Subject: kick-off, magnetic incline chip conveyor

Our dealers fit out machine shops that turn and head small steel parts. These shops still shovel wet chips and finished pieces from under the machine into a hopper. They want a magnetic conveyor that lifts both. Plan for 150 a year.

**Work.** 120 kg/h of loose, coolant-wet steel chips, and single steel parts up to 0.8 kg lying anywhere across the bed. Coolant has to run back to the machine.

**Fit.**
- The machine's chute has a mouth 200 wide and 240 long, with its lower edge 185 mm above the floor. Nothing may stand taller than that within 375 mm of the tail end.
- The hopper's rim is 880 mm high, and chips heap above it. It needs 450 mm of free floor behind the discharge lip.
- Overall, at most 2150 long, 550 wide and 1750 high.
- At most 200 kg ready to run, for the shops' hoists.

**Conditions.** Two shifts indoors. The low end stands in up to 100 mm of coolant, and none may get in. A hand leaning on the infeed (200 N) must not stop the machine. A jam must break nothing. Nothing should need readjusting between yearly services.

**Supply and safety.** 460 V, 60 Hz, three-phase, from the customer's starter with isolator and overload relay. Drives are behind fixed guards to ISO 14120.

**Cost.** Factory cost of no more than 4,000 dollars, with no tooling that 150 a year can't repay.

**Means.** We have turning, milling, welding, sawing, sheet-metal work, printing and painting in house. Foundries, moulders, forges, grinders, heat treaters, spring makers, gasket cutters and power-transmission stockists are all within a day's drive.

## Design

**What the work asks of the magnets**

A 0.8 kg part weighs 7.8 N. On a steep bed most of that pulls it downhill, and only magnetic grip holds it. Chips are the easier duty if the pulls come often enough. The other hard cases are a jam, 200 N on the infeed, and coolant round the low end.

**Fixed bed, moving magnets**

A belt running over fixed magnets would be simple. But its whole length moves in the open, fines creep round its edges, and its return run dips in coolant. I turn it round: a fixed bed closes a liquid-tight box, and magnet bars on two chains run beneath it. Only the work moves on the bed, and coolant runs back down it.

**Sixty degrees, because of the floor**

A gentler slope would ease the grip. I put the lip at 978, which leaves 98 above the hopper's rim for the heap. With the same curves, 45 degrees makes the machine 2251 long, or 2231 with the infeed as high as the chute allows. Both break 2150. At 60 degrees the nose ends near 1926. The legs stand back, so the floor is free for 502 behind the lip.

**Getting under the chute**

The infeed lies at 140 and its rails reach 165. Between them it offers 222 by 286 to the chute. The tail sprockets must be small. With fifteen teeth, as at the head, the bars would swing below the floor even with the infeed at 160. Eight teeth on 31.75 pitch chain give a pitch radius of 41.5, and the bars' corners pass about 9 above the boot's floor.

**Fifteen ferrite bars**

Rare-earth magnets would be smaller, but the cost target points to ferrite. Each bar has a 25.4 wide block with north up, between two slabs whose north faces it. That makes one strong pole across the bed. A 4 mm mild steel back returns the flux, and a 0.5 mm stainless jacket keeps the blocks captive.

A bar weighs about 2.5 kg. Thirty bars would add 37 kg to an estimated 185 kg and pass the 200 kg limit, so fifteen it is, ten links apart with one gap of twelve. At 242 mm/s a circuit of 4826 takes 19.9 s. That is about 2700 bars an hour, so 120 kg/h asks 44 g of chips from each.

Grip wants the bars close to the bed, so they run 3.5 below it on the incline. At the nose a bar swings its corners outward, and the same gap would leave them under 1 mm clear. The chain line therefore drops to a 7 gap at both sprockets.

**A bed that is thin but not soft**

The bed is 2.5 mm stainless 304, since a magnetic sheet would short the field. It spans 229 between the walls. Taking the edges as merely resting, 200 N in the middle dishes it by 0.017 x 200 x 229² / 286,000 = 0.6 mm. The least gap there is 2.1, where a bar's corners swing up round the tail sprocket, with the rollers up against their rail. The upper part is pattern-rolled stock, so that wet work doesn't cling.

**Drive over the crown**

A motor standing out sideways from the head is the short way to drive it. But the shaft's near end at 168, the far wall at 117.5 and a 260 long motor already add up to 545, before any gearbox. A worm reducer turns the motor along the machine instead, on a bridge over the crown. The bridge is stainless, because magnets pass below it.

The 373 W, 1725 rpm motor drives through 30:1 and a 17:32 roller chain. The head shaft turns at 1725 / 30 x 17 / 32 = 30.5 rpm. At 72% for the worm and 97% for the chain, 2.07 N m becomes 81 N m, or 1060 N at the sprockets' 76.4 radius. Eight loaded bars need well under a tenth of that to lift their work, so grip sets the limit, not power.

A friction limiter on the head shaft slips at 130 N m. That is 1.6 times the rated torque: it caps the chains' pull at 1.7 kN, yet a jam still overloads the motor, so the customer's relay trips.

**Tension without attention**

At 2% wear the chains grow by 97, which the tail axle takes up with 48 of travel. I give it 50. Two long springs push it with 260 N each when new and still about 115 N at the end. Each take-up sits in a window in the boot's side, under a gasketed lid, and comes out sideways with the bed in place.

**Cut, rolled and welded at 150 a year**

Press tools or castings wouldn't repay themselves. The body is 3 mm S235, laser cut, bent or rolled, and welded. A laser-cut web on each side sets the chain rails, so one outline fixes both the rollers' channel and the gap to the bed. The rails are S355, because the rollers press on them.

Fifty-five M6 screws hold the bed on a neoprene gasket. Rolled flanges won't match drilled sheet over 2.7 m, so each body's flanges are drilled after welding, through its own bed. Washers in the gasket stop the squeeze at 1.6. Guides are bent or welded from 304. Shafts and magnet-chain sprockets are C45, turned and milled.

**Bought parts**

Motor, reducer, limiter, chains, magnets, flange bearings, lip seals, bronze bushes, drive sprockets and pipe fittings come from stock. The motor face is NEMA 56C, so a customer can replace it locally.

**Order of assembly**

1. Weld webs, rails, flanges, frames and pads to each side; join the sides with floor, back and braces; add the stand.
2. Drill the flanges through the bed, test for leaks, paint.
3. Fit tail axle and take-ups, then head sprockets, shaft, seals, bearings and the near bearing's cap.
4. Feed in the chains, screw on the bars, release the springs.
5. Lay gaskets, bed and guides; close hatch and lids.
6. Bolt on saddle with reducer, motor, guard back, pinion, limiter, drive chain and guard cover; connect the cord and fill with 5 litres of oil.

**Check against the brief**

- Chips, 120 kg/h: to be tested. It needs 44 g a bar.
- Parts to 0.8 kg anywhere across the bed: missed at the sides by my estimate, and to be tested. The blocks are 152 long under a 222 wide path. I estimate that a 1 kg cube has 7.6 N in hand at mid-bed but only 0.6 N at 65 to one side, where a 1 kg rod lying lengthwise falls 1.3 N short. The guides must draw in below the incline, to bring the work over the blocks; how far, and whether long pieces then wedge, has to be worked out and tested.
- Coolant runs back: to be tested. It runs down the incline, but from the level infeed it leaves only by narrow gaps between the rails or over their tops. What passes the crown drips off the lip. The tail rail needs drain slots, sized to the machines' coolant flow, which the dealers must tell us.
- Chute: met. 222 by 286 between the rails for a mouth of 200 by 240, and 165 high for the first 419, where 185 is allowed for 375.
- Hopper: met. Lip at 978 over a rim at 880, 502 free behind it of the 450 needed.
- Size: met, 1927 x 455 x 1549 within 2150 x 550 x 1750.
- Mass: to be weighed. I estimate 185 kg with oil, before the guides are changed and lifting eyes added.
- 100 mm of coolant: to be tested. Every body gets a leak test, but before its take-up lids go on. Their windows lie below that level, so the closed boot must be tested too.
- 200 N on the infeed: met, 0.6 against a gap of 2.1 at the tightest place.
- Jam: to be tested with the relay. Slipping at 130 N m and 30.5 rpm heats the linings with 415 W; whether they outlast the relay's trip time has to be worked out first. If the limiter is set much too low, it slips without tripping the relay and heats its linings.
- No readjusting within a year: to be tested. The springs cover 2% wear of the magnet chains, but the drive chain is tightened by hand, by shifting the reducer. How fast either wears over two shifts a day is unknown. If the drive chain can't last the year, it needs a sprung idler.
- Supply: met. The motor takes 460 V three-phase, and its 1725 rpm is at 60 Hz.
- Guards: still to be assessed as a whole. Chains and sprockets are enclosed, and the drive cover needs a tool. ISO 14120 asks for captive fixings, so the cover's three bolts stay in the guard's back: the cover slides out from under their slackened heads, and a nut on each tip stops them after 3 mm. The bearings' inner rings have set screws that stand 0.7 proud, and short lengths of smooth shaft lie beside the bearings and the reducer. A turned steel cap closes off the near bearing; its two set screws need only slackening, and stay in it. Two collars welded behind the guard's back close off the far bearing and the reducer's shaft. They leave gaps of up to 3 at the bearing, and up to 6 at the reducer, where nothing turns within 10.
- Cost: not costed. A priced parts list with our hours must come to 4,000 dollars or less before release. Ferrite, stock drive parts and tool-free sheet work serve it.

One hazard and one trade-off remain. The stand is narrow: loose on the floor, the machine would tip sideways at an estimated 11 degrees, so both feet must be anchored before use, and the shop's hoist must hold it until they are. The model has no lifting eyes yet; they must be added, and the dealers asked whether the shops' floors can take anchors. And changing chains or bars means taking off the drive and the bed.

The model that follows doesn't have the drawn-in guides, drain slots or lifting eyes yet, and I won't release it until they're in.

design.py (build123d, millimetres) builds the pieces and their assembly, and ends with product, the parts list, where each made piece names the folder of its shop programs. Its other words: bodies: what moves as one, the first standing still; joins: how the copies of a body hold; joints: a tree, each at 0 in the pose drawn; after: joints that move first; stops: copies that meet at the end of a range; couples: gears, screws, belts and cables; springs: their two ends; cables: drawn only; order: each copy with the way it comes from, and how far; show: about six seconds of the product at work; stands: false if it is held, hung or bolted down; mounted: what a wall, door or bench holds; along: threaded on before the wire is fixed; in_place: wound, tied or threaded where it sits; yearly: how many are made in a year; spec: the ratings, loads, sizes and flows of such a product; drives: what moves each axis; tools: tool points with their payload; unit: two parts of one bought reducer or screw; harnesses: wires and cables with their ends, holds and runs, cut to length; fills: oil, gas, sand, potting or vacuum in a vessel, not drawn. Part 1 of 4:

FILE: design.py
"""Magnetic incline chip conveyor: magnet bars on two chains drag ferrous work over a fixed stainless bed."""

from math import acos, asin, atan2, copysign, cos, degrees, dist, pi, radians, sin, sqrt, tan

from build123d import *


# Sizes are in the conveyor's own frame: x from the tail edge to the head, y toward the chain guard, z up.
FRAME = Rot(0, 0, -90)  # the head points to the product's -y
SIDES = NEAR, FAR = -1, 1
EDGE, CORNER = 0.5, 2  # chamfer of turned edges, radius of laser-cut corners

# Bed
BED_W, BED_T = 279.4, 2.5
GASKET_SHEET, GASKET_T = 2.5, 1.6  # closed-cell neoprene as cut, and as squeezed
GASKET_WASHER, STUD_WASHER = (6.4, 12), (8.4, 16)  # they lie in the gaskets' holes, so that the bolts clamp on steel
GASKET_HOLE, GASKET_STUD_HOLE = 11.5, 15.5  # tight on the washers
INFEED_Z, CROWN_Z, LIP_Z = 140, 1283, 978
TAIL_WALL_X, INFEED_L = 25, 394
INCLINE, DROOP, UNDERCUT = 60, 27, 18.5  # degrees: the rise, the fall past the crown, the lip's lean
LOWER_R, UPPER_R, NOSE_R = 457, 508, 101.6
NOSE_FLAT = 4  # between the two rolled radii
BED_SEAM = 1005  # along the bed: plain sheet below, pattern-rolled sheet above
BED_PATTERN = "5WL"  # staggered ovals of 7 x 4 that lie along the bed, in rows 5.5 apart and lanes 4.6 apart
BOLT_HOLE = 7
TAIL_BOLT_X, TAIL_BOLT_YS = 12, (-80, 0, 80)
DRIP_EDGE, LIP_BOLT_BACK, LIP_BOLT_COUNT = 8, 20, 4
WORK_W, GUIDE_H, GUIDE_END, GUIDE_GAP = 222.2, 25, 25, 0.3
TAIL_RAIL_X, TAIL_RAIL_W, COVER_L, INCLINE_GUIDE_L = 133, WORK_W - 1, 126.5, 783
CHEEK_BOLTS, INCLINE_BOLTS = 6, 4
EAR, EAR_R = ((632, 219), (640, 280), (700, 345)), 60  # corners of the near cheek's raised part
NOZZLE_X, NOZZLE_RISE, NOZZLE_Y, NOZZLE_L = 5, 17, 124, 56
TAB_L, TAB_H, TAB_T, TAB_TOE_Y, TAB_BOLT_X, TAB_CROP_L, TAB_CROP_H = 40, 30, 3, 118, -11, 12, 18  # the nozzle's bracket
NOZZLE_D, NOZZLE_PITCH, NOZZLE_BORE, NOZZLE_HOLE, NOZZLE_NUT = 12, 1, 6, 12.5, (18, 6)  # M12 x 1
NOZZLE_BEAD = ((9, 0), (10.6, 2), (10.6, 8), (9.6, 10), (9.6, 23), (NOZZLE_D, 24.2))  # diameter, and how far from the hose end

# Body
BODY_W, BODY_DEPTH, WALL = 235, 140, 3
KNEE_Z, CHIN_Z = 972, 1016
FLANGE_SEAM = 960  # along the bed, staggered between the side's seam and the bed's
HATCH_L, HATCH_BOLT_XS = 228, (48, 210)
HATCH_OPENING = (176, 219, 6)  # length, width and corner
HATCH_STUD = (6, 12)  # welded under the frame's cross bars, so that no hole leads into the body
PAD_L, PAD_H, PAD_T, PAD_THREAD = 132, 72, 12, 10
SIDE_HOLE, PAD_HOLE, SEAL_LEAD_IN = 32, 29, (0.9, 30)  # the lead-in's depth and degrees
PAD_DOWELS, PAD_DOWEL_L, PAD_DOWEL_PRESS = ((-36, -13), (36, 13)), 20, 0.012  # m6 pins hold each bearing, and so the shaft, central to the seal's seat
PLUG_S, PLUG_DEPTH, PLUG_BOSS_H = 1287, 77, 8
OIL_X, OIL_Z, OIL_BOSS_H = 731, 20, 12
# The bosses are weld-in half couplings, ASME B16.11 class 3000
PLUG_BOSS_D, PLUG_BOSS_L, PLUG_THREAD, PLUG_PITCH = 35, 25.4, 26.7, 1.814  # 3/4 NPT
OIL_BOSS_D, OIL_BOSS_L, OIL_THREAD, OIL_PITCH = 22, 19, 17.1, 1.411  # 3/8 NPT
PLUG_PROUD, PLUG_SOCKET, PLUG_SQUARE = 2, 14.3, 11
TEE_Y, TEE_ARM, TEE_D, TEE_WAIST, TEE_BAND = 157, 22, 24, 21, 6
PIPE_BORE, PIPE_THREAD_L, PIPE_GRIP, NIPPLE_L = 12, 11, 9, 23.5
NAME_PLATE_S, NAME_PLATE_DEPTH, NAME_PLATE = 1508, 85, (232, 97, 0.8)
CROSS_BRACE, CROSS_BRACES = 16, ((700, 70), (1000, 65), (1330, 65), (1840, 75), (2230, 75))  # along and under the bed, between the two runs of bars

# Stand
LEG_FRONT_X, LEG_TOP_Z, FOOT_T = TAIL_WALL_X + 1346, 1072, 6
NEAR_LEG, NEAR_LEG_T, NEAR_FOOT, NEAR_FOOT_Y = 50.8, 4.76, (62, 125), -160
FAR_LEG, FAR_LEG_X, FAR_FOOT, FAR_FOOT_AT = 31.75, 1310, (58, 66), (1333, 146)
NEAR_ANCHOR, NEAR_ANCHOR_D, FAR_ANCHOR, FAR_ANCHOR_D = (0, -40), 14, (13, 19), 11  # from the middle of each foot
BRACE, ANGLE_T, BRACE_X, BRACE_Z = 38.1, 3.18, 1018, 600

# Magnet chains, C2052 with hollow pins, and their rails
PITCH, ROLLER_D, ROLLER_W, LINK_H, LINK_T, PIN_D, PIN_BORE, PIN_L = 31.75, 19.05, 9.53, 15, 2, 7.2, 5.1, 20.5
LINKS, HEAD_TEETH, TAIL_TEETH, TOOTH_W, TOOTH_H = 152, 15, 8, 8.7, 7.5
LINKS_A_BAR = 10  # each bar rides on an outer link, whose pitch doesn't grow with wear; the last gap takes the spare links and the connecting link
CHAIN_Y, RETURN_R, FIRST_PIN = 99.5, 150, 39
RAIL_W = 22  # the sprockets keep the taut chains in line, and the bars' ends 3.5 clear of the rails' edges
RAIL_T, RAIL_PLAY, RAIL_HEAD_GAP = 3, 0.85, 70
TRACK_X, CARRY_X = 90, 254  # keep and return rails reach behind the tail sprockets' last place; the carry rails start ahead of them
WEB_T, WEB_HOOK, FINGER_W, FINGER_SS, NOTCH_PLAY = 2, 120, 16, range(35, 2240, 220), (2, 0.2)  # the track web, its fingers, and their play along and across
FLARE_L, FLARE, FLARE_R, RAIL_TAPER = 20, 12, 12, (18, 5)  # a rail's lead-in: length, degrees and radius for the rollers, and its taper in plan for the bars

# Magnet bars
FERRITE_L, FERRITE_W, FERRITE_H, SLAB_T = 152.4, 25.4, 38.1, 15.9  # a block with north up, between two slabs whose north faces it: one strong pole across the bed
BAR_W, BAR_BACK_T, JACKET_T, JACKET_LIP, BOND = 57.5, 4, 0.5, 5, 0.15
AIR_GAP, INCLINE_GAP = 7, 3.5  # under the infeed and at the sprockets, where a bar's corners swing out; and on the incline, where the work needs the pull
CARRIER_T, CARRIER_H, CARRIER_CHAMFER, CARRIER_SCREWS, CARRIER_THREAD_L, CARRIER_DRILL_L = 12, 38, 3, 38, 11, 14
BAR_SCREW, BAR_SCREW_CORE, BAR_SCREW_HOLE = 5, 4.2, 5.5
PEG_D, PEG_L, PEG_PRESS = 5, 30, 0.08  # grooved pins, ISO 8745; the grooves' raised lips are drawn as an even oversize

# Take-up: only its pockets show, two channels with a screw at each end. Each shields the lid of a frame that is welded round a window in the wall
POCKET_X, POCKET_L, POCKET_Z, POCKET_H, POCKET_T, POCKET_GAP = 52, 445, 70, 78, 1.5, 4
POCKET_SCREW, POCKET_SCREWS, POCKET_WASHER = 6, POCKET_L - 20, (6.4, 17, 3)
POCKET_FRAME, POCKET_FRAME_T, POCKET_LID_T, CORK_SHEET, CORK_T = (POCKET_L - 4, 66), 12, 3, 2, 1.6  # the lid's gasket as cut, and as squeezed
FRAME_SCREW, FRAME_SCREW_HOLE, FRAME_SCREWS = 5, 5.5, (57.5, 52.5, 8, 2)  # pitches and counts
FRAME_TAP, POCKET_TAP = (4.2, 7, 8.5), (5, 8.5, 10)  # blind holes: core, length of thread and of core
WINDOW_L, WINDOW_H, WALL_RELIEF, STOP_LUG = 389, 38.6, 2, (8, 3)  # the wall's window is larger than the frame's by the relief
AXLE_D, AXLE_PLAY, AXLE_L, AXLE_CHAMFER, AXLE_FLAT, AXLE_FLAT_L = 16, 0.08, 259, 1, 7, 10
TAIL_HUB_D, TAIL_HUB_L, TAIL_SCREW_Z, END_PLAY = 34, 19, 9.5, 0.2
BUSH_D, BUSH_L, BUSH_FLANGE_D, BUSH_FLANGE, BUSH_PRESS = 22, 16, 28, 3, 0.05  # ISO 2795; the press closes its bore by 0.04, which leaves it 0.04 to run in
BLOCK_W, BLOCK_H, BLOCK_BACK, BLOCK_STEP, BLOCK_NOSE, BLOCK_TAP = 20, 38, 17, 19, 36, (8.5, 15, 18)
ROD_Y, ROD_L, ROD_GRIP, ROD_HOLE = 120, 275, 12, 11
ROD_D, ROD_NUT_H, ROD_WASHER_T = 10, 8.4, 2
SEAT_X, SEAT_L, SEAT_H, SEAT_PLAY = 371, 10, 46, 0.6
SPRING_D, SPRING_WIRE, SPRING_COILS, SPRING_FREE, SPRING_SET = 18, 2.5, 38, 225, 133.4  # 2.8 N/mm: 260 N with new chains, 115 N at the stop
TAKE_UP, GIVE = 50, 13  # the springs follow 2% of chain wear with no resetting; the axle gives ahead to close the chains

# Head shaft and its two-bolt flange bearings: 205 inserts of 1 in bore in the inch-series housing, with 7/16 in holes 3-57/64 in apart (not the UCFL, for M14)
SHAFT_D, SHAFT_PLAY, SHAFT_NEAR, SHAFT_FAR, SHAFT_CHAMFER, CENTRE_HOLE = 25.4, 0.02, -168, 227, 1.5, 4
HUB_D, HUB_L, HUB_FILLET, SET_SCREW_Z, KEY, KEY_L = 46, 32, 1.5, 21, 6.35, 30  # keys to ANSI B17.1
HUB_FLANGE_D, HUB_FLANGE_T, SPIGOT_D, RIM_CIRCLE, RIM_BOLTS, RIM_HOLE = 84, 8, 45.96, 66, 4, 9
SET_SCREW, SET_SCREW_L, RIM_BOLT, KEYWAY_FILLET, KEY_CHAMFER = 6, 6, 8, 0.6, 0.7
DOWEL_D, DOWEL_L, DOWEL_HOLE, DOWEL_AT = 6, 16, 6.05, (-RIM_CIRCLE / 2, 0)  # one dowel times each sprocket to its hub's keyway, so that both chains keep step
RING_GROOVE_D, RING_GROOVE_W, RING_T, RING_D, RING_MOUTH = 22.86, 1.2, 1.07, 27.7, 21.2  # crescent rings for a 1 in shaft, series 5103
BEARING_BOLTS, BEARING_L, BEARING_D, BEARING_FOOT, BEARING_H, INSERT_D, INSERT_H = 99, 130, 68, 14, 27, 52, 35.7
BEARING_HOLE, BEARING_BOSS_D, BEARING_FILLETS, INNER_RING_D, INNER_RING_L, RACE_Z, RACE_W, INSERT_SCREW_Z = 11, 65, (3, 4), 36, 34, 8, 16, INSERT_H - 5
DOWEL_SLOT = 1  # between the centres of the housing's slot, which takes up the scatter of the dowels' distance
GREASE_ANGLE, GREASE_Z = -55, 19
BEARING_CAP, CAP_NOTCH, CAP_SCREW_Z = (66, 76, 30, 3), 16, 5.5  # the near bearing's cap: bore, outside, height and end; the notch clears the grease nipple
GREASE_NIPPLE = ((0, 0), (14, 0), (13, 9), (8, 9), (8, 12), (4, 13), (4, 15), (6.4, 17), (4, 20), (0, 20))  # on its cast boss: diameter and height
SEAL_D, SEAL_W, SEAL_PRESS, SEAL_GRIP = 38.1, 6.35, 0.2, 1  # its outside diameter and width, the oversize of its case and the undersize of its lip

# Drive
SADDLE_X, SADDLE_L, SADDLE_TOP, SADDLE_H, SADDLE_T = 1622, 210, 1368, 234, 5
SADDLE_BAR, SADDLE_BAR_L, SADDLE_BOLTS, SADDLE_THREAD, SADDLE_HOLE = 38.1, 229, 165, 10, 11
REDUCER_SHIFTS = (-21, 5)  # in its slots: 13.7 of centres, which is 2% of chain wear, or a pair of links
SADDLE_SLOT = (REDUCER_SHIFTS[1] - REDUCER_SHIFTS[0], 9)
SHIM, SHIM_BACK = (164, 130, 6), 18  # its middle lies behind the reducer's, so that it stays clear of the jack lug's weld
REDUCER_Y, REDUCER_L, REDUCER_W, REDUCER_H, REDUCER_FEET = 89, 140, 94, 146, (106, 70)
OUTPUT_H, WORM_CENTRES, OUTPUT_D, OUTPUT_L, SMALL_KEY, REDUCTION = 52.3, 44.45, 22.225, 114, 4.76, 30
REDUCER_CORNER, REDUCER_EDGE, REDUCER_BOLT, REDUCER_TAP_L = 12, 3, 8, 16
CAP_D, CAP_T, CAP_BOLTS, CAP_EAR, CAP_BOLT_HEAD = 103, 15, 75, 10, (12, 5)  # the wheel's bearing caps
CAP_PAD, CAP_PADS, CAP_NOSE = (44, 13, 1.5), 70, (27, 24, 13)  # two cast pads, how far apart, and the cone that holds the output's seal
WORM_CAP_D, WORM_CAP_T, BREATHER_D, BREATHER_H, BREATHER_Z, FILLER, FILLER_AT = 50, 1.5, 18, 11, 132, (10, 4), (28, 122)
BELL_L, BELL_T, BELL_D, BELL_NECK_D, BELL_R, FLANGE_D, FLANGE_EAR = 48, 10, 128, 90, 60, 149, 10.5
WORM_D, WORM_L = 28, 168
C_CIRCLE, C_SPIGOT, C_SHAFT_D, C_SHAFT_L, C_THREAD = 149.2, 114.3, 15.875, 52, 9.525  # NEMA 56C, 3/8-16
C_SPIGOT_H, C_RECESS, C_HOLE, C_TAP_L = 3.5, 5, 10.5, 20
MOTOR_D, MOTOR_L, SHIELD_L, SHIELD_BOSS, COWL_D, COWL_L, COWL_LAP = 146, 228, 52, 8.5, 156, 46, 14
SHIELD_SLOT, SHIELD_SLOT_BACK = (4, 18, 4), 9  # a pry slot cast in the drive-end shield: width, height and depth
COWL_T, COWL_FILLET, COWL_PAD_D, VENT_D, VENT_PITCH, VENT_RINGS = 1, 14, 10, 7, 9.6, range(2, 7)
MOTOR_SCREW, MOTOR_SCREW_HOLE, MOTOR_TAP_L, LID_T, BOX_CORNER = 4, 4.5, 12, 1.5, 6
ROTOR_D, ROTOR_BACK, ROTOR_L, FAN_D, FAN_HUB_D, FAN_GAP, FAN_L, FAN_T, FAN_BLADES = 76, 55, 90, 120, 30, 6, 22, 2, 8
BOX_BACK, BOX_L, BOX_H, BOX_OUT, GLAND_BACK, GLAND_OUT, GLAND_THREAD = 127, 78, 74, 116, 143, 95, 25
GLAND_THREAD_L, GLAND_FLATS, GLAND_COLLAR, GLAND_NUT_L, GLAND_L, GLAND_TIP = 7, 29, 5, 14, 22, (19, 28)
SPARE_BACK, SPARE_THREAD, SPARE_THREAD_L, SPARE_HEAD, SPARE_SLOT = 111, 20, 6, (24, 10), 2.5  # the spare cable entry, M20 x 1.5, and its plug
TERMINAL_BLOCK, TERMINALS_X, TERMINALS_Z, LID_POST_D = (36, 10, 18), -10, 20, 10
BOX_ROOT, BOX_WALL, BOX_FLOOR, EARTH_AT, LID_SCREWS = 55, 4, 76, (22, -20), ((32, 30), (-32, -30))
CORD_D, CORD_L, EARTH_WASHER_T, RING_LUG_T = 14, 3390, 0.5, 0.8
BOND_WASHER_T, REDUCER_WASHER_T = 0.9, 1.4  # their teeth cut the paint, and earth the reducer, saddle and frame to the motor
LUG, LUG_CORNER, JACK_Y, JACK_Z, JACK_D, JACK_L = (12, 90, 68), 5, 108, 1417, 12, 80
GUSSET_L, GUSSET_LAP, GUSSET_T = 75, 27, 6  # ties the lug's end to the saddle's far leg, behind the guard
DRIVE_PITCH, DRIVE_ROLLER_D, DRIVE_ROLLER_W, DRIVE_TOOTH_W, DRIVE_TOOTH_H = 12.7, 7.92, 7.85, 7.2, 3.6  # ANSI 40
DRIVE_LINKS, PINION_TEETH, WHEEL_TEETH, DRIVE_Y = 78, 17, 32, 199
LIMITER_D, LIMITER_HUB_D, LIMITER_THREAD, LIMITER_SCREW_Z, LINING_T = 89, 44, 42, -18, 3
LIMITER_BOSS_D, LIMITER_ENDS, LIMITER_FLANGE_T, LIMITER_NUT = 56, (-24, 28), 5, (60, 11)
LIMITER_FLATS, LIMITER_SPRING_H, LOCK_T, LOCK_TAB = 39, 4, 1.2, (16, 7)  # the hub's flats turn the pressure plate and the nut's tab washer
GUARD_Y, GUARD_W, GUARD_T, GUARD_TOP_R, GUARD_LOW_R, SEAM_GAP = 170, 62, 2, 47, 84, 0.5
GUARD_BACK_T, GUARD_BOLT, GUARD_LOCK_WASHER, GUARD_LUG, GUARD_LUG_AT = 3, 6, (6.4, 11, 0.7), (25, 8, 15), 45
GUARD_SPACERS, GUARD_POST, SPACER_D, SPACER_BORE = ((220, 15), (165, 36)), (-50, 30), 25, 10  # along and across the line of centres
GUARD_STUD, GUARD_STUD_PITCH, GUARD_STUD_L, POST_STUD_L, POST_THREAD_L = 8, 1.25, 30, 18, 15
GUARD_SLOT, GUARD_WASHER, GUARD_FOLLOWS = 10, (8.4, 23, 4), 0.8  # in its slots the guard swings with the reducer, and slides out by this share of the centres' growth
GUARD_SLACK = 3  # so far the cover's bolts can be slackened, until the nuts on their tips stop them
SHAFT_COLLAR, SHAFT_COLLAR_GAP, OUTPUT_COLLAR = (53, 57), 1, (57, 61, 10)  # bore, outside and length; wide enough for the guard's shift


class Route:
    """A line of straights and arcs in the side view. A leg is a length, or (radius, degrees turned to the left)."""

    def __init__(self, *legs, start=(0, 0, 0)):
        self.start, self.legs, self.marks = start, legs, [0]
        for leg in legs:
            self.marks.append(self.marks[-1] + (leg[0] * radians(abs(leg[1])) if isinstance(leg, tuple) else leg))
        self.length = self.marks[-1]

    def pose(self, s, rise=0):
        """x, z and heading at s along the line, rise to its left."""
        x, z, heading = self.start
        a = radians(heading)
        for leg, s0, s1 in zip(self.legs, self.marks, self.marks[1:]):
            run = min(s, s1) - s0
            if run <= 0:
                break
            if isinstance(leg, tuple):
                r = copysign(leg[0], leg[1])
                x, z, a = x + r * (sin(a + run / r) - sin(a)), z - r * (cos(a + run / r) - cos(a)), a + run / r
            else:
                x, z = x + run * cos(a), z + run * sin(a)
        return x - rise * sin(a), z + rise * cos(a), degrees(a)

    def point(self, s, rise=0):
        return self.pose(s, rise)[:2]

    def seat(self, s, y=0, rise=0):
        """A place on the line: x along it, z to its left."""
        x, z, heading = self.pose(s, rise)
        return Pos(x, y, z) * Rot(0, -heading, 0)

    def spans(self, s0, s1):
        return [(leg, max(a, s0), min(b, s1)) for leg, a, b in zip(self.legs, self.marks, self.marks[1:]) if min(b, s1) - max(a, s0) > 1e-6]

    def stretch(self, s0, s1):
        """The part from s0 to s1, starting at the origin along x."""
        return Route(*[(leg[0], copysign(degrees((b - a) / leg[0]), leg[1])) if isinstance(leg, tuple) else b - a for leg, a, b in self.spans(s0, s1)])

    def edges(self, s0, s1, rise):
        return [Edge.make_three_point_arc(*(self.point(s, rise) for s in (a, (a + b) / 2, b))) if isinstance(leg, tuple)
                else Edge.make_line(self.point(a, rise), self.point(b, rise)) for leg, a, b in self.spans(s0, s1)]

    def band(self, low, high):
        """The section of a sheet that follows the line between two rises."""
        ends = [Edge.make_line(self.point(s, low), self.point(s, high)) for s in (0, self.length)]
        return Face(Wire(self.edges(0, self.length, low) + self.edges(0, self.length, high) + ends))

    def pins(self, first, pitch, count):
        """Where the pins of a chain lie on a closed line, each one pitch from the last."""
        found = [first]
        for _ in range(count):
            last, s = self.point(found[-1] % self.length), found[-1] + pitch
            for _ in range(6):
                s += pitch - dist(last, self.point(s % self.length))
            found.append(s)
        return found


def folded(corners, t):
    """The middle line of a sheet t thick, bent at each corner to an inside radius of t."""
    headings = [degrees(atan2(b[1] - a[1], b[0] - a[0])) for a, b in zip(corners, corners[1:])]
    turns = [(b - a + 180) % 360 - 180 for a, b in zip(headings, headings[1:])]
    setbacks = [0, *(1.5 * t * tan(radians(abs(turn)) / 2) for turn in turns), 0]
    legs = []
    for k in range(len(headings)):
        legs += [dist(corners[k], corners[k + 1]) - setbacks[k] - setbacks[k + 1], *((1.5 * t, turn) for turn in turns[k:k + 1])]
    return Route(*legs, start=(*corners[0], headings[0]))


class Sprocket:
    """The sizes of a sprocket whose rim lies about z = 0. Its teeth stand height above the pins' chord; a hub stands toward +z, hub_l long with the rim."""

    def __init__(self, pitch, roller, teeth, width, height, bore, hub_d=0, hub_l=0):
        self.teeth, self.width, self.bore, self.hub_d, self.ends = teeth, width, bore, hub_d, (-width / 2, (hub_l or width) - width / 2)
        self.pitch_r = pitch / 2 / sin(pi / teeth)
        self.tip_d = round(2 * (self.pitch_r * cos(pi / teeth) + height))
        self.taper_d, self.taper = self.tip_d - 2 * height, width / 8
        # Tooth gaps to ISO 606
        self.seat_r, self.seat_angle, self.flank_r = 0.505 * roller + 0.1, 140 - 90 / teeth, 0.12 * roller * (teeth + 2)

    def gap(self):
        """The three arcs of the gap on +x, three points each, from its -y side: a flank that starts 1 outside the tips, the roller's seat, the other flank."""
        roller, toward = Vector(self.pitch_r, 0), Vector(-1, 0).rotate(Axis.Z, self.seat_angle / 2)
        foot, centre = roller + toward * self.seat_r, roller + toward * (self.seat_r + self.flank_r)
        start, end = (acos((centre.length ** 2 + self.flank_r ** 2 - r * r) / (2 * centre.length * self.flank_r)) for r in (foot.length, self.tip_d / 2 + 1))
        flank = [centre + (foot - centre).rotate(Axis.Z, degrees(start - end) * part) for part in (1, 0.5, 0)]
        other = [Vector(p.X, -p.Y) for p in reversed(flank)]
        return flank, [foot, roller - (self.seat_r, 0), other[0]], other


def taut(loop, a, b, first, pitch, links):
    """The setting between a and b at which a chain of so many links just closes round loop(setting)."""
    def spare(setting):
        line = loop(setting)
        return line.pins(first, pitch, links)[-1] - first - line.length
    while abs(left := spare(b)) > 1e-4:
        a, b = b, b - left * (b - a) / (left - spare(a))
    return b


# The bed's top face, from the tail edge to the lip
SLOPE = radians(INCLINE)
INCLINE_L = (CROWN_Z - INFEED_Z - (LOWER_R + UPPER_R) * (1 - cos(SLOPE))) / sin(SLOPE)
TO_NOSE = Route(TAIL_WALL_X + INFEED_L, (LOWER_R, INCLINE), INCLINE_L, (UPPER_R, -INCLINE - DROOP), NOSE_FLAT,
                (NOSE_R, DROOP - 90 - UNDERCUT), start=(0, INFEED_Z, 0))
BED = Route(*TO_NOSE.legs, (TO_NOSE.point(TO_NOSE.length)[1] - LIP_Z) / cos(radians(UNDERCUT)), start=TO_NOSE.start)
_, CURVE_S, INCLINE_S, NECK_S, _, NOSE_S, FACE_S, LIP_S = BED.marks
CROWN_S = NECK_S + UPPER_R * SLOPE
CROWN_X = BED.point(CROWN_S)[0]
HEAD_X, HEAD_Z = BED.point(NOSE_S, -NOSE_R)

# The body under it
RIM = -BED_T - GASKET_T  # rise of the flanges' top face
SQUEEZE = (GASKET_SHEET - GASKET_T) / 2  # of each face of a gasket
WALL_Y, INNER_W, FLANGE_W = BODY_W / 2, BODY_W - 2 * WALL, (BED_W - BODY_W) / 2
BOLT_Y = WALL_Y + FLANGE_W / 2
CHIN_S = LIP_S - (CHIN_Z - BED.point(LIP_S, RIM)[1]) / cos(radians(UNDERCUT))
LIP_FLANGE_S = CHIN_S + WALL * tan(radians(UNDERCUT))
CHIN_L = BED.point(LIP_FLANGE_S, RIM - WALL)[0] - WALL * tan(radians(UNDERCUT)) - CROWN_X
BOOT_SEAM = BED.point(INCLINE_S, -BODY_DEPTH)
HEEL_X = BOOT_SEAM[0] - BOOT_SEAM[1] / tan(SLOPE)
KNEE = (HEEL_X + KNEE_Z / tan(SLOPE), KNEE_Z)
HATCH_Z = CHIN_Z - WALL - GASKET_T  # the hatch's top face
HATCH_HOLES = [(x, side * BOLT_Y) for x in HATCH_BOLT_XS for side in SIDES]
HATCH_STUDS = [(HATCH_L / 2 + way * (HATCH_L + HATCH_OPENING[0]) / 4, side * BOLT_Y / 3) for way in SIDES for side in SIDES]

# Bed bolts, along the bed
GUIDE_S = TAIL_RAIL_X - 2 * BED_T
COVER_SS = [33, 105]
INFEED_SS = [GUIDE_S + GUIDE_END, CURVE_S - GUIDE_END]
CHEEK_SS = [CURVE_S + GUIDE_END + k * (INCLINE_S - CURVE_S - 2 * GUIDE_END) / (CHEEK_BOLTS - 1) for k in range(CHEEK_BOLTS)]
INCLINE_SS = [INCLINE_S + GUIDE_END + k * (INCLINE_GUIDE_L - 2 * GUIDE_END) / (INCLINE_BOLTS - 1) for k in range(INCLINE_BOLTS)]
HEAD_SS = [1715, 1860, 2005, 2150, 2330, 2412, 2465, 2522, 2566, 2636]
BOLT_SS = COVER_SS + INFEED_SS + CHEEK_SS + INCLINE_SS + HEAD_SS
SIDE_BOLTS = [(s, side * BOLT_Y) for s in BOLT_SS for side in SIDES]
TAIL_BOLTS = [(TAIL_BOLT_X, y) for y in TAIL_BOLT_YS]
LIP_BOLTS = [(LIP_S - LIP_BOLT_BACK, BOLT_Y * (2 * k / (LIP_BOLT_COUNT - 1) - 1)) for k in range(LIP_BOLT_COUNT)]
BED_BOLTS = TAIL_BOLTS + SIDE_BOLTS + LIP_BOLTS
NOSE_BOLTS = [(s, y) for s, y in BED_BOLTS if NOSE_S < s < FACE_S]
FLAT_BOLTS = [bolt for bolt in BED_BOLTS if bolt not in NOSE_BOLTS]
TAB_BOLT = (HEAD_SS[0], BOLT_Y)
CHEEK_FOOT_W = (BED_W - WORK_W) / 2 - BED_T
CHEEK_FOOT_HOLES = [(s, BOLT_Y - (BED_W - CHEEK_FOOT_W) / 2) for s in CHEEK_SS]

# The magnet chains' pitch line, from the top of the tail sprocket
HEAD_SPROCKET = Sprocket(PITCH, ROLLER_D, HEAD_TEETH, TOOTH_W, TOOTH_H, HUB_D)
TAIL_SPROCKET = Sprocket(PITCH, ROLLER_D, TAIL_TEETH, TOOTH_W, TOOTH_H, AXLE_D, TAIL_HUB_D, TAIL_HUB_L)
HEAD_R, TAIL_R = HEAD_SPROCKET.pitch_r, TAIL_SPROCKET.pitch_r
CHAIN_DEPTH = NOSE_R - HEAD_R
TAIL_Z = INFEED_Z - CHAIN_DEPTH - TAIL_R


def magnet_loop(tail_x):
    drop = HEAD_Z - HEAD_R - (TAIL_Z - TAIL_R)
    sump_x = CURVE_S + (LOWER_R + CHAIN_DEPTH + 2 * TAIL_R) * tan(SLOPE / 2)  # where the return run's straights meet
    setback = RETURN_R * tan(SLOPE / 2)
    lift, crown = AIR_GAP - INCLINE_GAP, radians(INCLINE + DROOP)  # the chains near the bed through the lower curve, and fall away over the crown
    return Route(CURVE_S - tail_x - lift / sin(SLOPE), (LOWER_R + CHAIN_DEPTH, INCLINE), INCLINE_L + lift / tan(SLOPE) - lift / tan(crown),
                 (UPPER_R - CHAIN_DEPTH, -INCLINE - DROOP), NOSE_FLAT + lift / sin(crown),
                 (HEAD_R, DROOP - 180), HEAD_X - sump_x - drop / tan(SLOPE) - setback, (RETURN_R, INCLINE), drop / sin(SLOPE) - 2 * setback,
                 (RETURN_R, -INCLINE), sump_x - setback - tail_x, (TAIL_R, -180), start=(tail_x, TAIL_Z + TAIL_R, 0))


TAIL_X = taut(magnet_loop, 140, 170, FIRST_PIN, PITCH, LINKS)
LOOP = magnet_loop(TAIL_X)
PIN_SS = LOOP.pins(FIRST_PIN, PITCH, LINKS - 1)
PINS = [LOOP.point(s % LOOP.length) for s in PIN_SS]
BAR_COUNT, BAR_L = LINKS // LINKS_A_BAR, 2 * CHAIN_Y - PIN_L - 0.4
CARRIER_Y, JACKET_L = (BAR_L - CARRIER_T) / 2, BAR_L - 2 * CARRIER_T - 0.6
BAR_HOLES = [(way * CARRIER_SCREWS / 2, side * CARRIER_Y) for side in SIDES for way in SIDES]
BAR_FACE = CHAIN_DEPTH - BED_T - AIR_GAP  # above the pins
FERRITE_Z = BAR_FACE - JACKET_T - BOND - FERRITE_H
ON_ROLLER = ROLLER_D / 2 + 0.05
TRACK = magnet_loop(TRACK_X)
# Each rail: from and to along the track, and the rise of its inner face
KEEP_RAIL = (0, TRACK.marks[4] - RAIL_HEAD_GAP, ON_ROLLER + RAIL_PLAY)
CARRY_RAIL = (CARRY_X - TRACK_X, KEEP_RAIL[1], -ON_ROLLER - RAIL_T)
RETURN_RAIL = (TRACK.marks[6] + RAIL_HEAD_GAP + FLARE_L, TRACK.marks[11], KEEP_RAIL[2])
HOLD_RAIL = (TRACK.marks[9] - PITCH, TRACK.marks[10] + PITCH, CARRY_RAIL[2])
NOTCH = (FINGER_W + 2 * NOTCH_PLAY[0], 2 * (WEB_T + NOTCH_PLAY[1]))  # about the keep rail's edge


def rail_line(s0, s1, rise):
    """The middle line of a rail beside the pitch line, with its lead-in flared away from the chain."""
    middle, away = rise + RAIL_T / 2, copysign(FLARE, rise)
    lead_in = Route(FLARE_L, (FLARE_R, away), start=(0, 0, -away))
    x, z = lead_in.point(lead_in.length)
    legs = [(leg[0] - middle * copysign(1, leg[1]), leg[1]) if isinstance(leg, tuple) else leg for leg in TRACK.stretch(s0, s1).legs]
    return Route(*lead_in.legs, *legs, start=(-x, middle - z, -away))


# The take-up along the boot
POCKET_MID, POCKET_LID_Z = POCKET_X + POCKET_L / 2, POCKET_FRAME_T + CORK_T
POCKET_D = POCKET_LID_Z + POCKET_LID_T + POCKET_WASHER[2] + POCKET_T
FRAME_HOLES, POCKET_HOLES = [(hole.position.X, hole.position.Y) for hole in GridLocations(*FRAME_SCREWS)], [(way * POCKET_SCREWS / 2, 0) for way in SIDES]
BUSH_Y = CHAIN_Y + TAIL_SPROCKET.ends[1] + END_PLAY + BUSH_FLANGE  # where the bush's flange lies on its block
BLOCK_Y = BUSH_Y + BUSH_L - BUSH_FLANGE - BLOCK_W  # the inner face of block and seat
SPRING_X, STOP_X = SEAT_X - SPRING_SET, TAIL_X + BLOCK_NOSE + GIVE
# One nut locks the rod in its block; of two locked pairs, one sets the spring, and one is the stop that holds the spring back
ROD_NUT_XS = [TAIL_X + BLOCK_NOSE, *[x + k * ROD_NUT_H for x in (SPRING_X - ROD_WASHER_T - 2 * ROD_NUT_H, SEAT_X + SEAT_L + TAKE_UP) for k in (0, 1)]]

# The drive chain's pitch line about the head shaft, with the reducer's shaft on +x
DRIVE_PINION = Sprocket(DRIVE_PITCH, DRIVE_ROLLER_D, PINION_TEETH, DRIVE_TOOTH_W, DRIVE_TOOTH_H, OUTPUT_D, HUB_D, HUB_L)
DRIVE_SPROCKET = Sprocket(DRIVE_PITCH, DRIVE_ROLLER_D, WHEEL_TEETH, DRIVE_TOOTH_W, DRIVE_TOOTH_H, LIMITER_HUB_D)
PINION_R, WHEEL_R = DRIVE_PINION.pitch_r, DRIVE_SPROCKET.pitch_r


def round_two(centres, big, small):
    """The line round two circles, clockwise from the start of a straight."""
    lean = asin((big - small) / centres)
    run = centres * cos(lean)
    return Route(run, (small, 2 * degrees(lean) - 180), run, (big, -2 * degrees(lean) - 180), start=(big * sin(lean), big * cos(lean), -degrees(lean)))


DRIVE_CENTRES = taut(lambda centres: round_two(centres, WHEEL_R, PINION_R), 330, 340, 0, DRIVE_PITCH, DRIVE_LINKS)
DRIVE_LOOP = round_two(DRIVE_CENTRES, WHEEL_R, PINION_R)
DRIVE_PINS = [DRIVE_LOOP.point(s) for s in DRIVE_LOOP.pins(0, DRIVE_PITCH, DRIVE_LINKS - 1)]
GUARD = round_two(DRIVE_CENTRES, GUARD_LOW_R, GUARD_TOP_R)
GUARD_LUG_SS = (GUARD_LUG_AT, GUARD.marks[1] - GUARD_LUG_AT, GUARD.marks[3] - GUARD_LUG_AT)
GUARD_HOLES = [(s, GUARD_LUG[2] / 2 + GUARD_BACK_T - (GUARD_W - GUARD_T) / 2) for s in GUARD_LUG_SS]
GUARD_MOUNTS, POST_L = (*GUARD_SPACERS, GUARD_POST), GUARD_Y - WALL_Y
REDUCER_Z = SADDLE_TOP + SHIM[2]
OUTPUT_Z = REDUCER_Z + OUTPUT_H
DRIVE_ANGLE = 180 - degrees(asin((OUTPUT_Z - HEAD_Z) / DRIVE_CENTRES))
REDUCER_X = HEAD_X + DRIVE_CENTRES * cos(radians(DRIVE_ANGLE))
MOTOR_X, MOTOR_Z = REDUCER_X - REDUCER_L / 2 - BELL_L, OUTPUT_Z + WORM_CENTRES
SADDLE_Y = WALL_Y + SADDLE_BAR + SADDLE_T
SADDLE_BOLT_Z = SADDLE_TOP - SADDLE_H + SADDLE_BAR / 2
JACK_IN, JACK_RISE = SADDLE_Y - JACK_Y, JACK_Z - SADDLE_TOP + SADDLE_T
REDUCER_HOLES = [(i * REDUCER_FEET[0] / 2, j * REDUCER_FEET[1] / 2) for i in SIDES for j in SIDES]
HUB_KEY_Y = CHAIN_Y + (TOOTH_W - HUB_L) / 2
RIM_HOLES = [hole.position for hole in PolarLocations(RIM_CIRCLE / 2, RIM_BOLTS, 45)]
KEY_SLIDE = KEY_L + 4  # the two inner keyseats run on past the hubs, so that the keys slide in
KEYSEATS = [*[(side * (HUB_KEY_Y - KEY_SLIDE / 2), KEY_L + KEY_SLIDE) for side in SIDES], (DRIVE_Y, KEY_L)]  # middle, straight length
RING_YS = [side * HUB_KEY_Y + way * (HUB_L + RING_GROOVE_W) / 2 for side in SIDES for way in SIDES]
LINING_Z = DRIVE_TOOTH_W / 2
LOCK_Z = LINING_Z + 2 * LINING_T + LIMITER_SPRING_H
LIMITER_NUT_Z = LOCK_Z + LOCK_T
DRIVE_SIDE = Pos(HEAD_X, 0, HEAD_Z) * Rot(0, -DRIVE_ANGLE, 0)
DRIVE_PLANE = DRIVE_SIDE * Rot(90, 0, 0)
SADDLE_SLOTS = [(REDUCER_X + sum(REDUCER_SHIFTS) / 2 - SADDLE_X + x, REDUCER_Y + y) for x, y in REDUCER_HOLES]
COWL_X = COWL_LAP - MOTOR_L - COWL_L
COWL_SCREWS = [Rot(a, 0, 0) * Pos(COWL_LAP / 2 - MOTOR_L, 0, COWL_D / 2) for a in (60, 180, 300)]
C_HOLES = [(i * C_CIRCLE / sqrt(8), j * C_CIRCLE / sqrt(8)) for i in SIDES for j in SIDES]

# Middle lines of the bent sheets
HALF = WALL / 2
FLOOR_LINE = folded([(TAIL_WALL_X + HALF, INFEED_Z + RIM), (TAIL_WALL_X + HALF, HALF), (HEEL_X - HALF * tan(SLOPE / 2), HALF),
                     BED.point(INCLINE_S, HALF - BODY_DEPTH)], WALL)
BACK_LINE = folded([BED.point(INCLINE_S, HALF - BODY_DEPTH), (KNEE[0] - HALF * tan(SLOPE / 2), KNEE_Z + HALF), (CROWN_X, CHIN_Z + HALF)], WALL)
GUIDE_LINE = folded([(BED_T / 2, GUIDE_H), (BED_T / 2, BED_T / 2), ((BED_W - WORK_W) / 2, BED_T / 2)], BED_T)
COVER_LINE = folded([(0, BED_T / 2), (TAIL_RAIL_X - BED_T / 2, BED_T / 2), (TAIL_RAIL_X - BED_T / 2, GUIDE_H)], BED_T)
TAB_LINE = folded([(TAB_TOE_Y, TAB_T / 2), ((BED_W + TAB_T) / 2, TAB_T / 2), ((BED_W + TAB_T) / 2, TAB_H)], TAB_T)
POCKET_SIDE = [(y, (POCKET_H - POCKET_T) / 2) for y in (POCKET_D - POCKET_T / 2, POCKET_GAP)]
POCKET_LINE = folded([*[(y, -z) for y, z in reversed(POCKET_SIDE)], *POCKET_SIDE], POCKET_T)
SADDLE_LINE = folded([(side * (SADDLE_Y - SADDLE_T / 2), z) for side, z in ((NEAR, -SADDLE_H), (NEAR, -SADDLE_T / 2), (FAR, -SADDLE_T / 2), (FAR, -SADDLE_H))], SADDLE_T)
JACKET_X, JACKET_Z = BAR_W / 2 + JACKET_T, FERRITE_Z - BAR_BACK_T - BOND - JACKET_T / 2
JACKET_SIDE = [(JACKET_X, BAR_FACE - JACKET_T / 2), (JACKET_X, JACKET_Z), (JACKET_X - JACKET_LIP, JACKET_Z)]
JACKET_LINE = folded([*[(-x, z) for x, z in reversed(JACKET_SIDE)], *JACKET_SIDE], JACKET_T)

UP, DOWN = (Align.CENTER, Align.CENTER, Align.MIN), (Align.CENTER, Align.CENTER, Align.MAX)
ALONG_X, ALONG_Y = (0, 90, 0), (-90, 0, 0)  # turn a piece's z to x, or to y


# ---------------------------------------------------------------- shapes that several pieces share

def rolled(line, s0, s1, rise, t, width, holes=(), d=BOLT_HOLE):
    """A strip that follows a line from s0 to s1, from rise to rise + t, with bolt holes at (s, y)."""
    own = line.stretch(s0, s1)
    with BuildPart() as strip:
        extrude(Plane.XZ * own.band(rise, rise + t), amount=width / 2, both=True)
        if spots := [own.seat(s - s0, y, rise) for s, y in holes if s0 < s < s1]:
            with Locations(*spots):
                Cylinder(d / 2, 4 * t, mode=Mode.SUBTRACT)
    return strip.part


def plate(length, width, t, holes=(), d=BOLT_HOLE, corner=0):
    """A flat plate about its middle, on z = 0."""
    with BuildPart() as flat:
        with BuildSketch() as outline:
            Rectangle(length, width)
            if corner:
                fillet(outline.vertices(), corner)
            if holes:
                with Locations(*holes):
                    Circle(d / 2, mode=Mode.SUBTRACT)
        extrude(amount=t)
    return flat.part


def turned(*profile):
    """A round piece about z from its half section, (diameter, z) at each corner."""
    with BuildPart() as round_piece:
        with BuildSketch(Plane.XZ):
            Polygon(*[(d / 2, z) for d, z in profile], align=None)
        revolve(axis=Axis.Z)
    return round_piece.part


def ring(bore, outside, height):
    return turned((bore, 0), (outside, 0), (outside, height), (bore, height))


def blind_tap(d, core, thread_l, core_l):
    """The room of a blind tapped hole, down from z = 0."""
    return turned((0, 0), (d, 0), (d, -thread_l), (core, -thread_l), (core, -core_l), (0, -core_l))


def angle_bar(leg, t, length):
    """An equal angle along z, its heel on the axis."""
    with BuildPart() as bar:
        with BuildSketch():
            Polygon((0, 0), (leg, 0), (leg, t), (t, t), (t, leg), (0, leg), align=None)
        extrude(amount=length)
    return bar.part


def side_outline(s0, s1, *corners):
    """A side plate: the rim from s0 to s1, and back through the corners."""
    with BuildSketch() as outline:
        with BuildLine():
            add(BED.edges(s0, s1, RIM))
            Polyline(BED.point(s1, RIM), *corners, BED.point(s0, RIM))
        make_face()
    return outline.sketch


def sprocket(sizes):
    """A turned blank with tapered tips and a chamfered bore, less its tooth gaps; a roller seat lies on +x."""
    half, (first, last) = sizes.width / 2, sizes.ends
    arcs = sizes.gap()
    with BuildPart() as wheel:
        add(turned((0, -half), (sizes.taper_d, -half), (sizes.tip_d, sizes.taper - half), (sizes.tip_d, half - sizes.taper), (sizes.taper_d, half), (0, half)))
        if last > half:
            with Locations((0, 0, first)):
                Cylinder(sizes.hub_d / 2, last - first, align=UP)
            fillet([edge for edge in circles(wheel, sizes.hub_d) if abs(edge.center().Z) < half + EDGE], HUB_FILLET)
            chamfer(circles(wheel, sizes.hub_d).filter_by(lambda edge: min(abs(edge.center().Z - z) for z in sizes.ends) < EDGE), EDGE)
        Hole(sizes.bore / 2)
        chamfer(circles(wheel, sizes.bore), EDGE)
        with BuildSketch(mode=Mode.PRIVATE) as gap:
            with BuildLine():
                for arc in arcs:
                    ThreePointArc(*arc)
                Polyline(arcs[-1][-1], (sizes.tip_d, 0), arcs[0][0])
            make_face()
        with BuildSketch():
            with PolarLocations(0, sizes.teeth):
                add(gap.sketch)
        extrude(amount=half, both=True, mode=Mode.SUBTRACT)
    return wheel.part


def circles(builder, d):
    return builder.edges().filter_by(GeomType.CIRCLE).filter_by(lambda edge: abs(2 * edge.radius - d) < 0.01)


def key_floor(d, key):
    """From a shaft's axis to the floor of its keyseat, ANSI B17.1."""
    return sqrt(d * d - key * key) / 2 - key / 2


def keyway(d, key):
    """A hub's keyway: how far it reaches from the axis, and its width."""
    return key_floor(d, key) + key + 0.15, key + 0.04


def keyed(hub, bore, key):
    """Keyway and M6 set screw lie on +x."""
    with BuildPart() as wheel:
        add(hub)
        with BuildSketch():
            RectangleRounded(*keyway(bore, key), KEYWAY_FILLET, align=(Align.MIN, Align.CENTER))
        extrude(amount=HUB_L, both=True, mode=Mode.SUBTRACT)
        with Locations((0, 0, SET_SCREW_Z)):
            Cylinder(SET_SCREW / 2, HUB_D / 2 + 1, rotation=ALONG_X, align=UP, mode=Mode.SUBTRACT)
    return wheel.part


def links_of(pins):
    """The middle and heading of each link."""
    return [((a[0] + b[0]) / 2, (a[1] + b[1]) / 2, degrees(atan2(b[1] - a[1], b[0] - a[0]))) for a, b in zip(pins, pins[1:] + pins[:1])]


def link_plate(pitch, height, t, bore):
    with BuildPart() as link:
        with BuildSketch():
            SlotCenterToCenter(pitch, height)
            if bore:
                with GridLocations(pitch, 0, 2, 1):
                    Circle(bore / 2, mode=Mode.SUBTRACT)
        extrude(amount=t / 2, both=True)
    return link.part


def roller_chain(pins, pitch, roller_d, roller_w, link_h, link_t, pin_d, pin_l, bore=0):
    """An endless chain about z = 0; its first link is an outer one."""
    links = [Pos(x, y) * Rot(0, 0, heading) for x, y, heading in links_of(pins)]
    with BuildPart() as chain:
        with Locations(*pins):
            add(turned((bore, -pin_l / 2), (pin_d, -pin_l / 2), (pin_d, -roller_w / 2), (roller_d, -roller_w / 2),
                       (roller_d, roller_w / 2), (pin_d, roller_w / 2), (pin_d, pin_l / 2), (bore, pin_l / 2)))
        for outer in (0, 1):
            with Locations(*[link * Pos(0, 0, side * (roller_w / 2 + link_t * (0.5 + outer))) for link in links[1 - outer::2] for side in SIDES]):
                add(link_plate(pitch, link_h - outer, link_t, bore))
    return chain.part


# ---------------------------------------------------------------- body

def make_far_boot_side():
    with BuildPart() as side:
        with BuildSketch():
            add(side_outline(TAIL_WALL_X, INCLINE_S, BOOT_SEAM, (HEEL_X, 0), (TAIL_WALL_X, 0)))
            with Locations((POCKET_MID, TAIL_Z)):
                RectangleRounded(WINDOW_L + WALL_RELIEF, WINDOW_H + WALL_RELIEF, CORNER, mode=Mode.SUBTRACT)
        extrude(amount=WALL / 2, both=True)
    return side.part


def make_near_boot_side():
    with BuildPart() as side:
        add(make_far_boot_side())
        with Locations((OIL_X, OIL_Z)):
            Hole(OIL_BOSS_D / 2 + 0.1)
    return side.part


def make_incline_side():
    with BuildPart() as side:
        with BuildSketch():
            add(side_outline(INCLINE_S, CROWN_S, (CROWN_X, CHIN_Z), KNEE, BOOT_SEAM))
            with Locations(BED.point(PLUG_S, -PLUG_DEPTH)):
                Circle(PLUG_BOSS_D / 2 + 0.1, mode=Mode.SUBTRACT)
        extrude(amount=WALL / 2, both=True)
    return side.part


def make_head_side():
    with BuildPart() as side:
        with BuildSketch():
            add(side_outline(CROWN_S, CHIN_S, (CROWN_X, CHIN_Z)))
            with Locations((HEAD_X, HEAD_Z)):
                Circle(SIDE_HOLE / 2, mode=Mode.SUBTRACT)
        extrude(amount=WALL / 2, both=True)
    return side.part


def make_boot_floor():
    with BuildPart() as floor:
        extrude(Plane.XZ * FLOOR_LINE.band(-HALF, HALF), amount=INNER_W / 2, both=True)
    return floor.part


def make_incline_back():
    with BuildPart() as back:
        extrude(Plane.XZ * BACK_LINE.band(-HALF, HALF), amount=INNER_W / 2, both=True)
    return back.part


def flange(s0, s1):
    """All flanges are drilled on the welded body, through the holes of its own bed."""
    return rolled(BED, s0, s1, RIM - WALL, WALL, FLANGE_W, [(s, 0) for s in BOLT_SS])


def make_boot_flange():
    return flange(TAIL_WALL_X, FLANGE_SEAM)


def make_incline_flange():
    return flange(FLANGE_SEAM, CROWN_S)


def make_head_flange():
    return flange(CROWN_S, LIP_FLANGE_S)

def make_tail_flange():
    return rolled(BED, 0, TAIL_WALL_X, RIM - WALL, WALL, BED_W, TAIL_BOLTS)


def make_lip_flange():
    return rolled(BED, LIP_FLANGE_S, LIP_S - DRIP_EDGE, RIM - WALL, WALL, BED_W, LIP_BOLTS)


def hatch_sheet(length, t, bolt_hole, stud_hole=0, opening=True):
    with BuildPart() as sheet:
        with BuildSketch():
            Rectangle(length, BED_W, align=(Align.MIN, Align.CENTER))
            if opening:
                with Locations((HATCH_L / 2, 0)):
                    RectangleRounded(*HATCH_OPENING, mode=Mode.SUBTRACT)
            with Locations(*HATCH_HOLES):
                Circle(bolt_hole / 2, mode=Mode.SUBTRACT)
            if stud_hole:
                with Locations(*HATCH_STUDS):
                    Circle(stud_hole / 2, mode=Mode.SUBTRACT)
        extrude(amount=t)
    return sheet.part


def make_hatch_frame():
    return hatch_sheet(CHIN_L, WALL, BOLT_HOLE)


def rail_taper(side):
    """The corner that is cropped off that side of a rail's tip."""
    length, width = RAIL_TAPER
    return Face(Wire.make_polygon([(0, 0), (0, -side * width), (length, 0)][::side]))


def chain_rail(rail):
    line = rail_line(*rail)
    with BuildPart() as strip:
        extrude(Plane.XZ * line.band(-RAIL_T / 2, RAIL_T / 2), amount=RAIL_W / 2, both=True)
        for side in SIDES:
            extrude(line.seat(0, side * RAIL_W / 2) * rail_taper(side), amount=RAIL_T, both=True, mode=Mode.SUBTRACT)
    return strip.part


def make_track_web():
    """Lies on the wall with its fingers flush with the rim. The rails are clamped to its cut edges over a gauge block and stitch welded,
    so that one outline sets the rollers' channel and the magnets' gap to the bed; its hook sets the return rail under the tail sprocket"""
    line = Route(WEB_HOOK, TRACK.legs[-1], *TRACK.stretch(*KEEP_RAIL[:2]).legs, start=(TRACK_X + WEB_HOOK, TAIL_Z - TAIL_R, 180))
    with BuildPart() as web:
        with BuildSketch():
            make_face(line.band(-ON_ROLLER, KEEP_RAIL[2]).edges())
            with Locations(*[Pos(x, z) * Rot(0, 0, heading) for x, z, heading in map(TRACK.pose, FINGER_SS)]):
                Rectangle(FINGER_W, CHAIN_DEPTH - BED_T, align=(Align.CENTER, Align.MIN))
            add(BED.band(RIM, BED_T), mode=Mode.SUBTRACT)
        extrude(amount=WEB_T / 2, both=True)
    return web.part


def make_far_keep_rail():
    """Notched for the track web's fingers."""
    with BuildPart() as rail:
        add(chain_rail(KEEP_RAIL))
        with Locations(*[TRACK.stretch(*KEEP_RAIL[:2]).seat(s, RAIL_W / 2, KEEP_RAIL[2]) for s in FINGER_SS]):
            Box(*NOTCH, 4 * RAIL_T, mode=Mode.SUBTRACT)
    return rail.part


def make_near_keep_rail():
    with BuildPart() as rail:
        mirror(make_far_keep_rail(), about=Plane.XZ)
    return rail.part


def make_carry_rail():
    return chain_rail(CARRY_RAIL)


def make_return_rail():
    return chain_rail(RETURN_RAIL)


def make_hold_down_rail():
    return chain_rail(HOLD_RAIL)


def make_cross_brace():
    return angle_bar(CROSS_BRACE, WALL, INNER_W)


def make_pocket():
    """Keeps chips and knocks off the lid's screws and gasket; its ends are open, so that coolant drains."""
    with BuildPart() as pocket:
        extrude(Plane.YZ * POCKET_LINE.band(-POCKET_T / 2, POCKET_T / 2), amount=POCKET_L / 2, both=True)
        with Locations(*[Pos(x, POCKET_D, TAIL_Z - POCKET_Z) * Rot(*ALONG_Y) for x, _ in POCKET_HOLES]):
            Hole(BOLT_HOLE / 2)
    return pocket.part


def pocket_frame_blank():
    with BuildPart() as blank:
        with BuildSketch():
            RectangleRounded(*POCKET_FRAME, CORNER)
            RectangleRounded(WINDOW_L, WINDOW_H, CORNER, mode=Mode.SUBTRACT)
            with Locations((SEAT_X + SEAT_L - POCKET_MID, 0)):
                Rectangle(SEAT_L + SEAT_PLAY, SEAT_H + SEAT_PLAY, align=(Align.MAX, Align.CENTER), mode=Mode.SUBTRACT)
            with Locations(*[(STOP_X - POCKET_MID, way * (WINDOW_H - STOP_LUG[1]) / 2) for way in SIDES]):
                Rectangle(*STOP_LUG, align=(Align.MIN, Align.CENTER))
        extrude(amount=POCKET_FRAME_T)
    return blank.part


def make_pocket_frame():
    """Its window guides the take-up block as far as two lugs, holds the spring seat in two notches, and drains into the boot. No hole goes through it"""
    with BuildPart() as frame:
        add(pocket_frame_blank())
        for holes, d, tap in ((FRAME_HOLES, FRAME_SCREW, FRAME_TAP), (POCKET_HOLES, POCKET_SCREW, POCKET_TAP)):
            with Locations(*[(x, y, POCKET_FRAME_T) for x, y in holes]):
                add(blind_tap(d, *tap), mode=Mode.SUBTRACT)
    return frame.part


def pocket_sheet(t, window=False):
    with BuildPart() as sheet:
        with BuildSketch():
            RectangleRounded(*POCKET_FRAME, CORNER)
            if window:
                RectangleRounded(WINDOW_L, WINDOW_H, CORNER, mode=Mode.SUBTRACT)
            for holes, d in ((FRAME_HOLES, FRAME_SCREW_HOLE), (POCKET_HOLES, BOLT_HOLE)):
                with Locations(*holes):
                    Circle(d / 2, mode=Mode.SUBTRACT)
        extrude(amount=t)
    return sheet.part


def make_pocket_gasket():
    return pocket_sheet(CORK_SHEET, window=True)


def make_pocket_lid():
    """Shuts the window, and keeps block and seat in it"""
    return pocket_sheet(POCKET_LID_T)


def make_bearing_pad():
    depth, angle = SEAL_LEAD_IN
    with BuildPart() as pad:
        add(plate(PAD_L, PAD_H, PAD_T, [(side * BEARING_BOLTS / 2, 0) for side in SIDES], PAD_THREAD, CORNER))  # tapped M10
        with Locations((0, 0, PAD_T)):
            CounterBoreHole(PAD_HOLE / 2, SEAL_D / 2, SEAL_W)
            Cone(SEAL_D / 2, SEAL_D / 2 + depth * tan(radians(angle)), depth, align=DOWN, mode=Mode.SUBTRACT)
        with Locations(*PAD_DOWELS):
            Hole(DOWEL_D / 2)
    return pad.part


def make_bearing_dowel():
    with BuildPart() as dowel:
        Cylinder((DOWEL_D + PAD_DOWEL_PRESS) / 2, PAD_DOWEL_L, align=UP)
        chamfer(dowel.edges().filter_by(GeomType.CIRCLE), EDGE)
    return dowel.part


def make_saddle_bar():
    return plate(SADDLE_BAR_L, SADDLE_BAR, SADDLE_BAR, [(side * SADDLE_BOLTS / 2, 0) for side in SIDES], SADDLE_THREAD)  # tapped M10


def half_coupling(thread, d, length, height):
    """Its mouth stands height out of the wall's face, z = 0."""
    return turned((thread, height - length), (d, height - length), (d, height - EDGE), (d - 2 * EDGE, height), (thread, height))
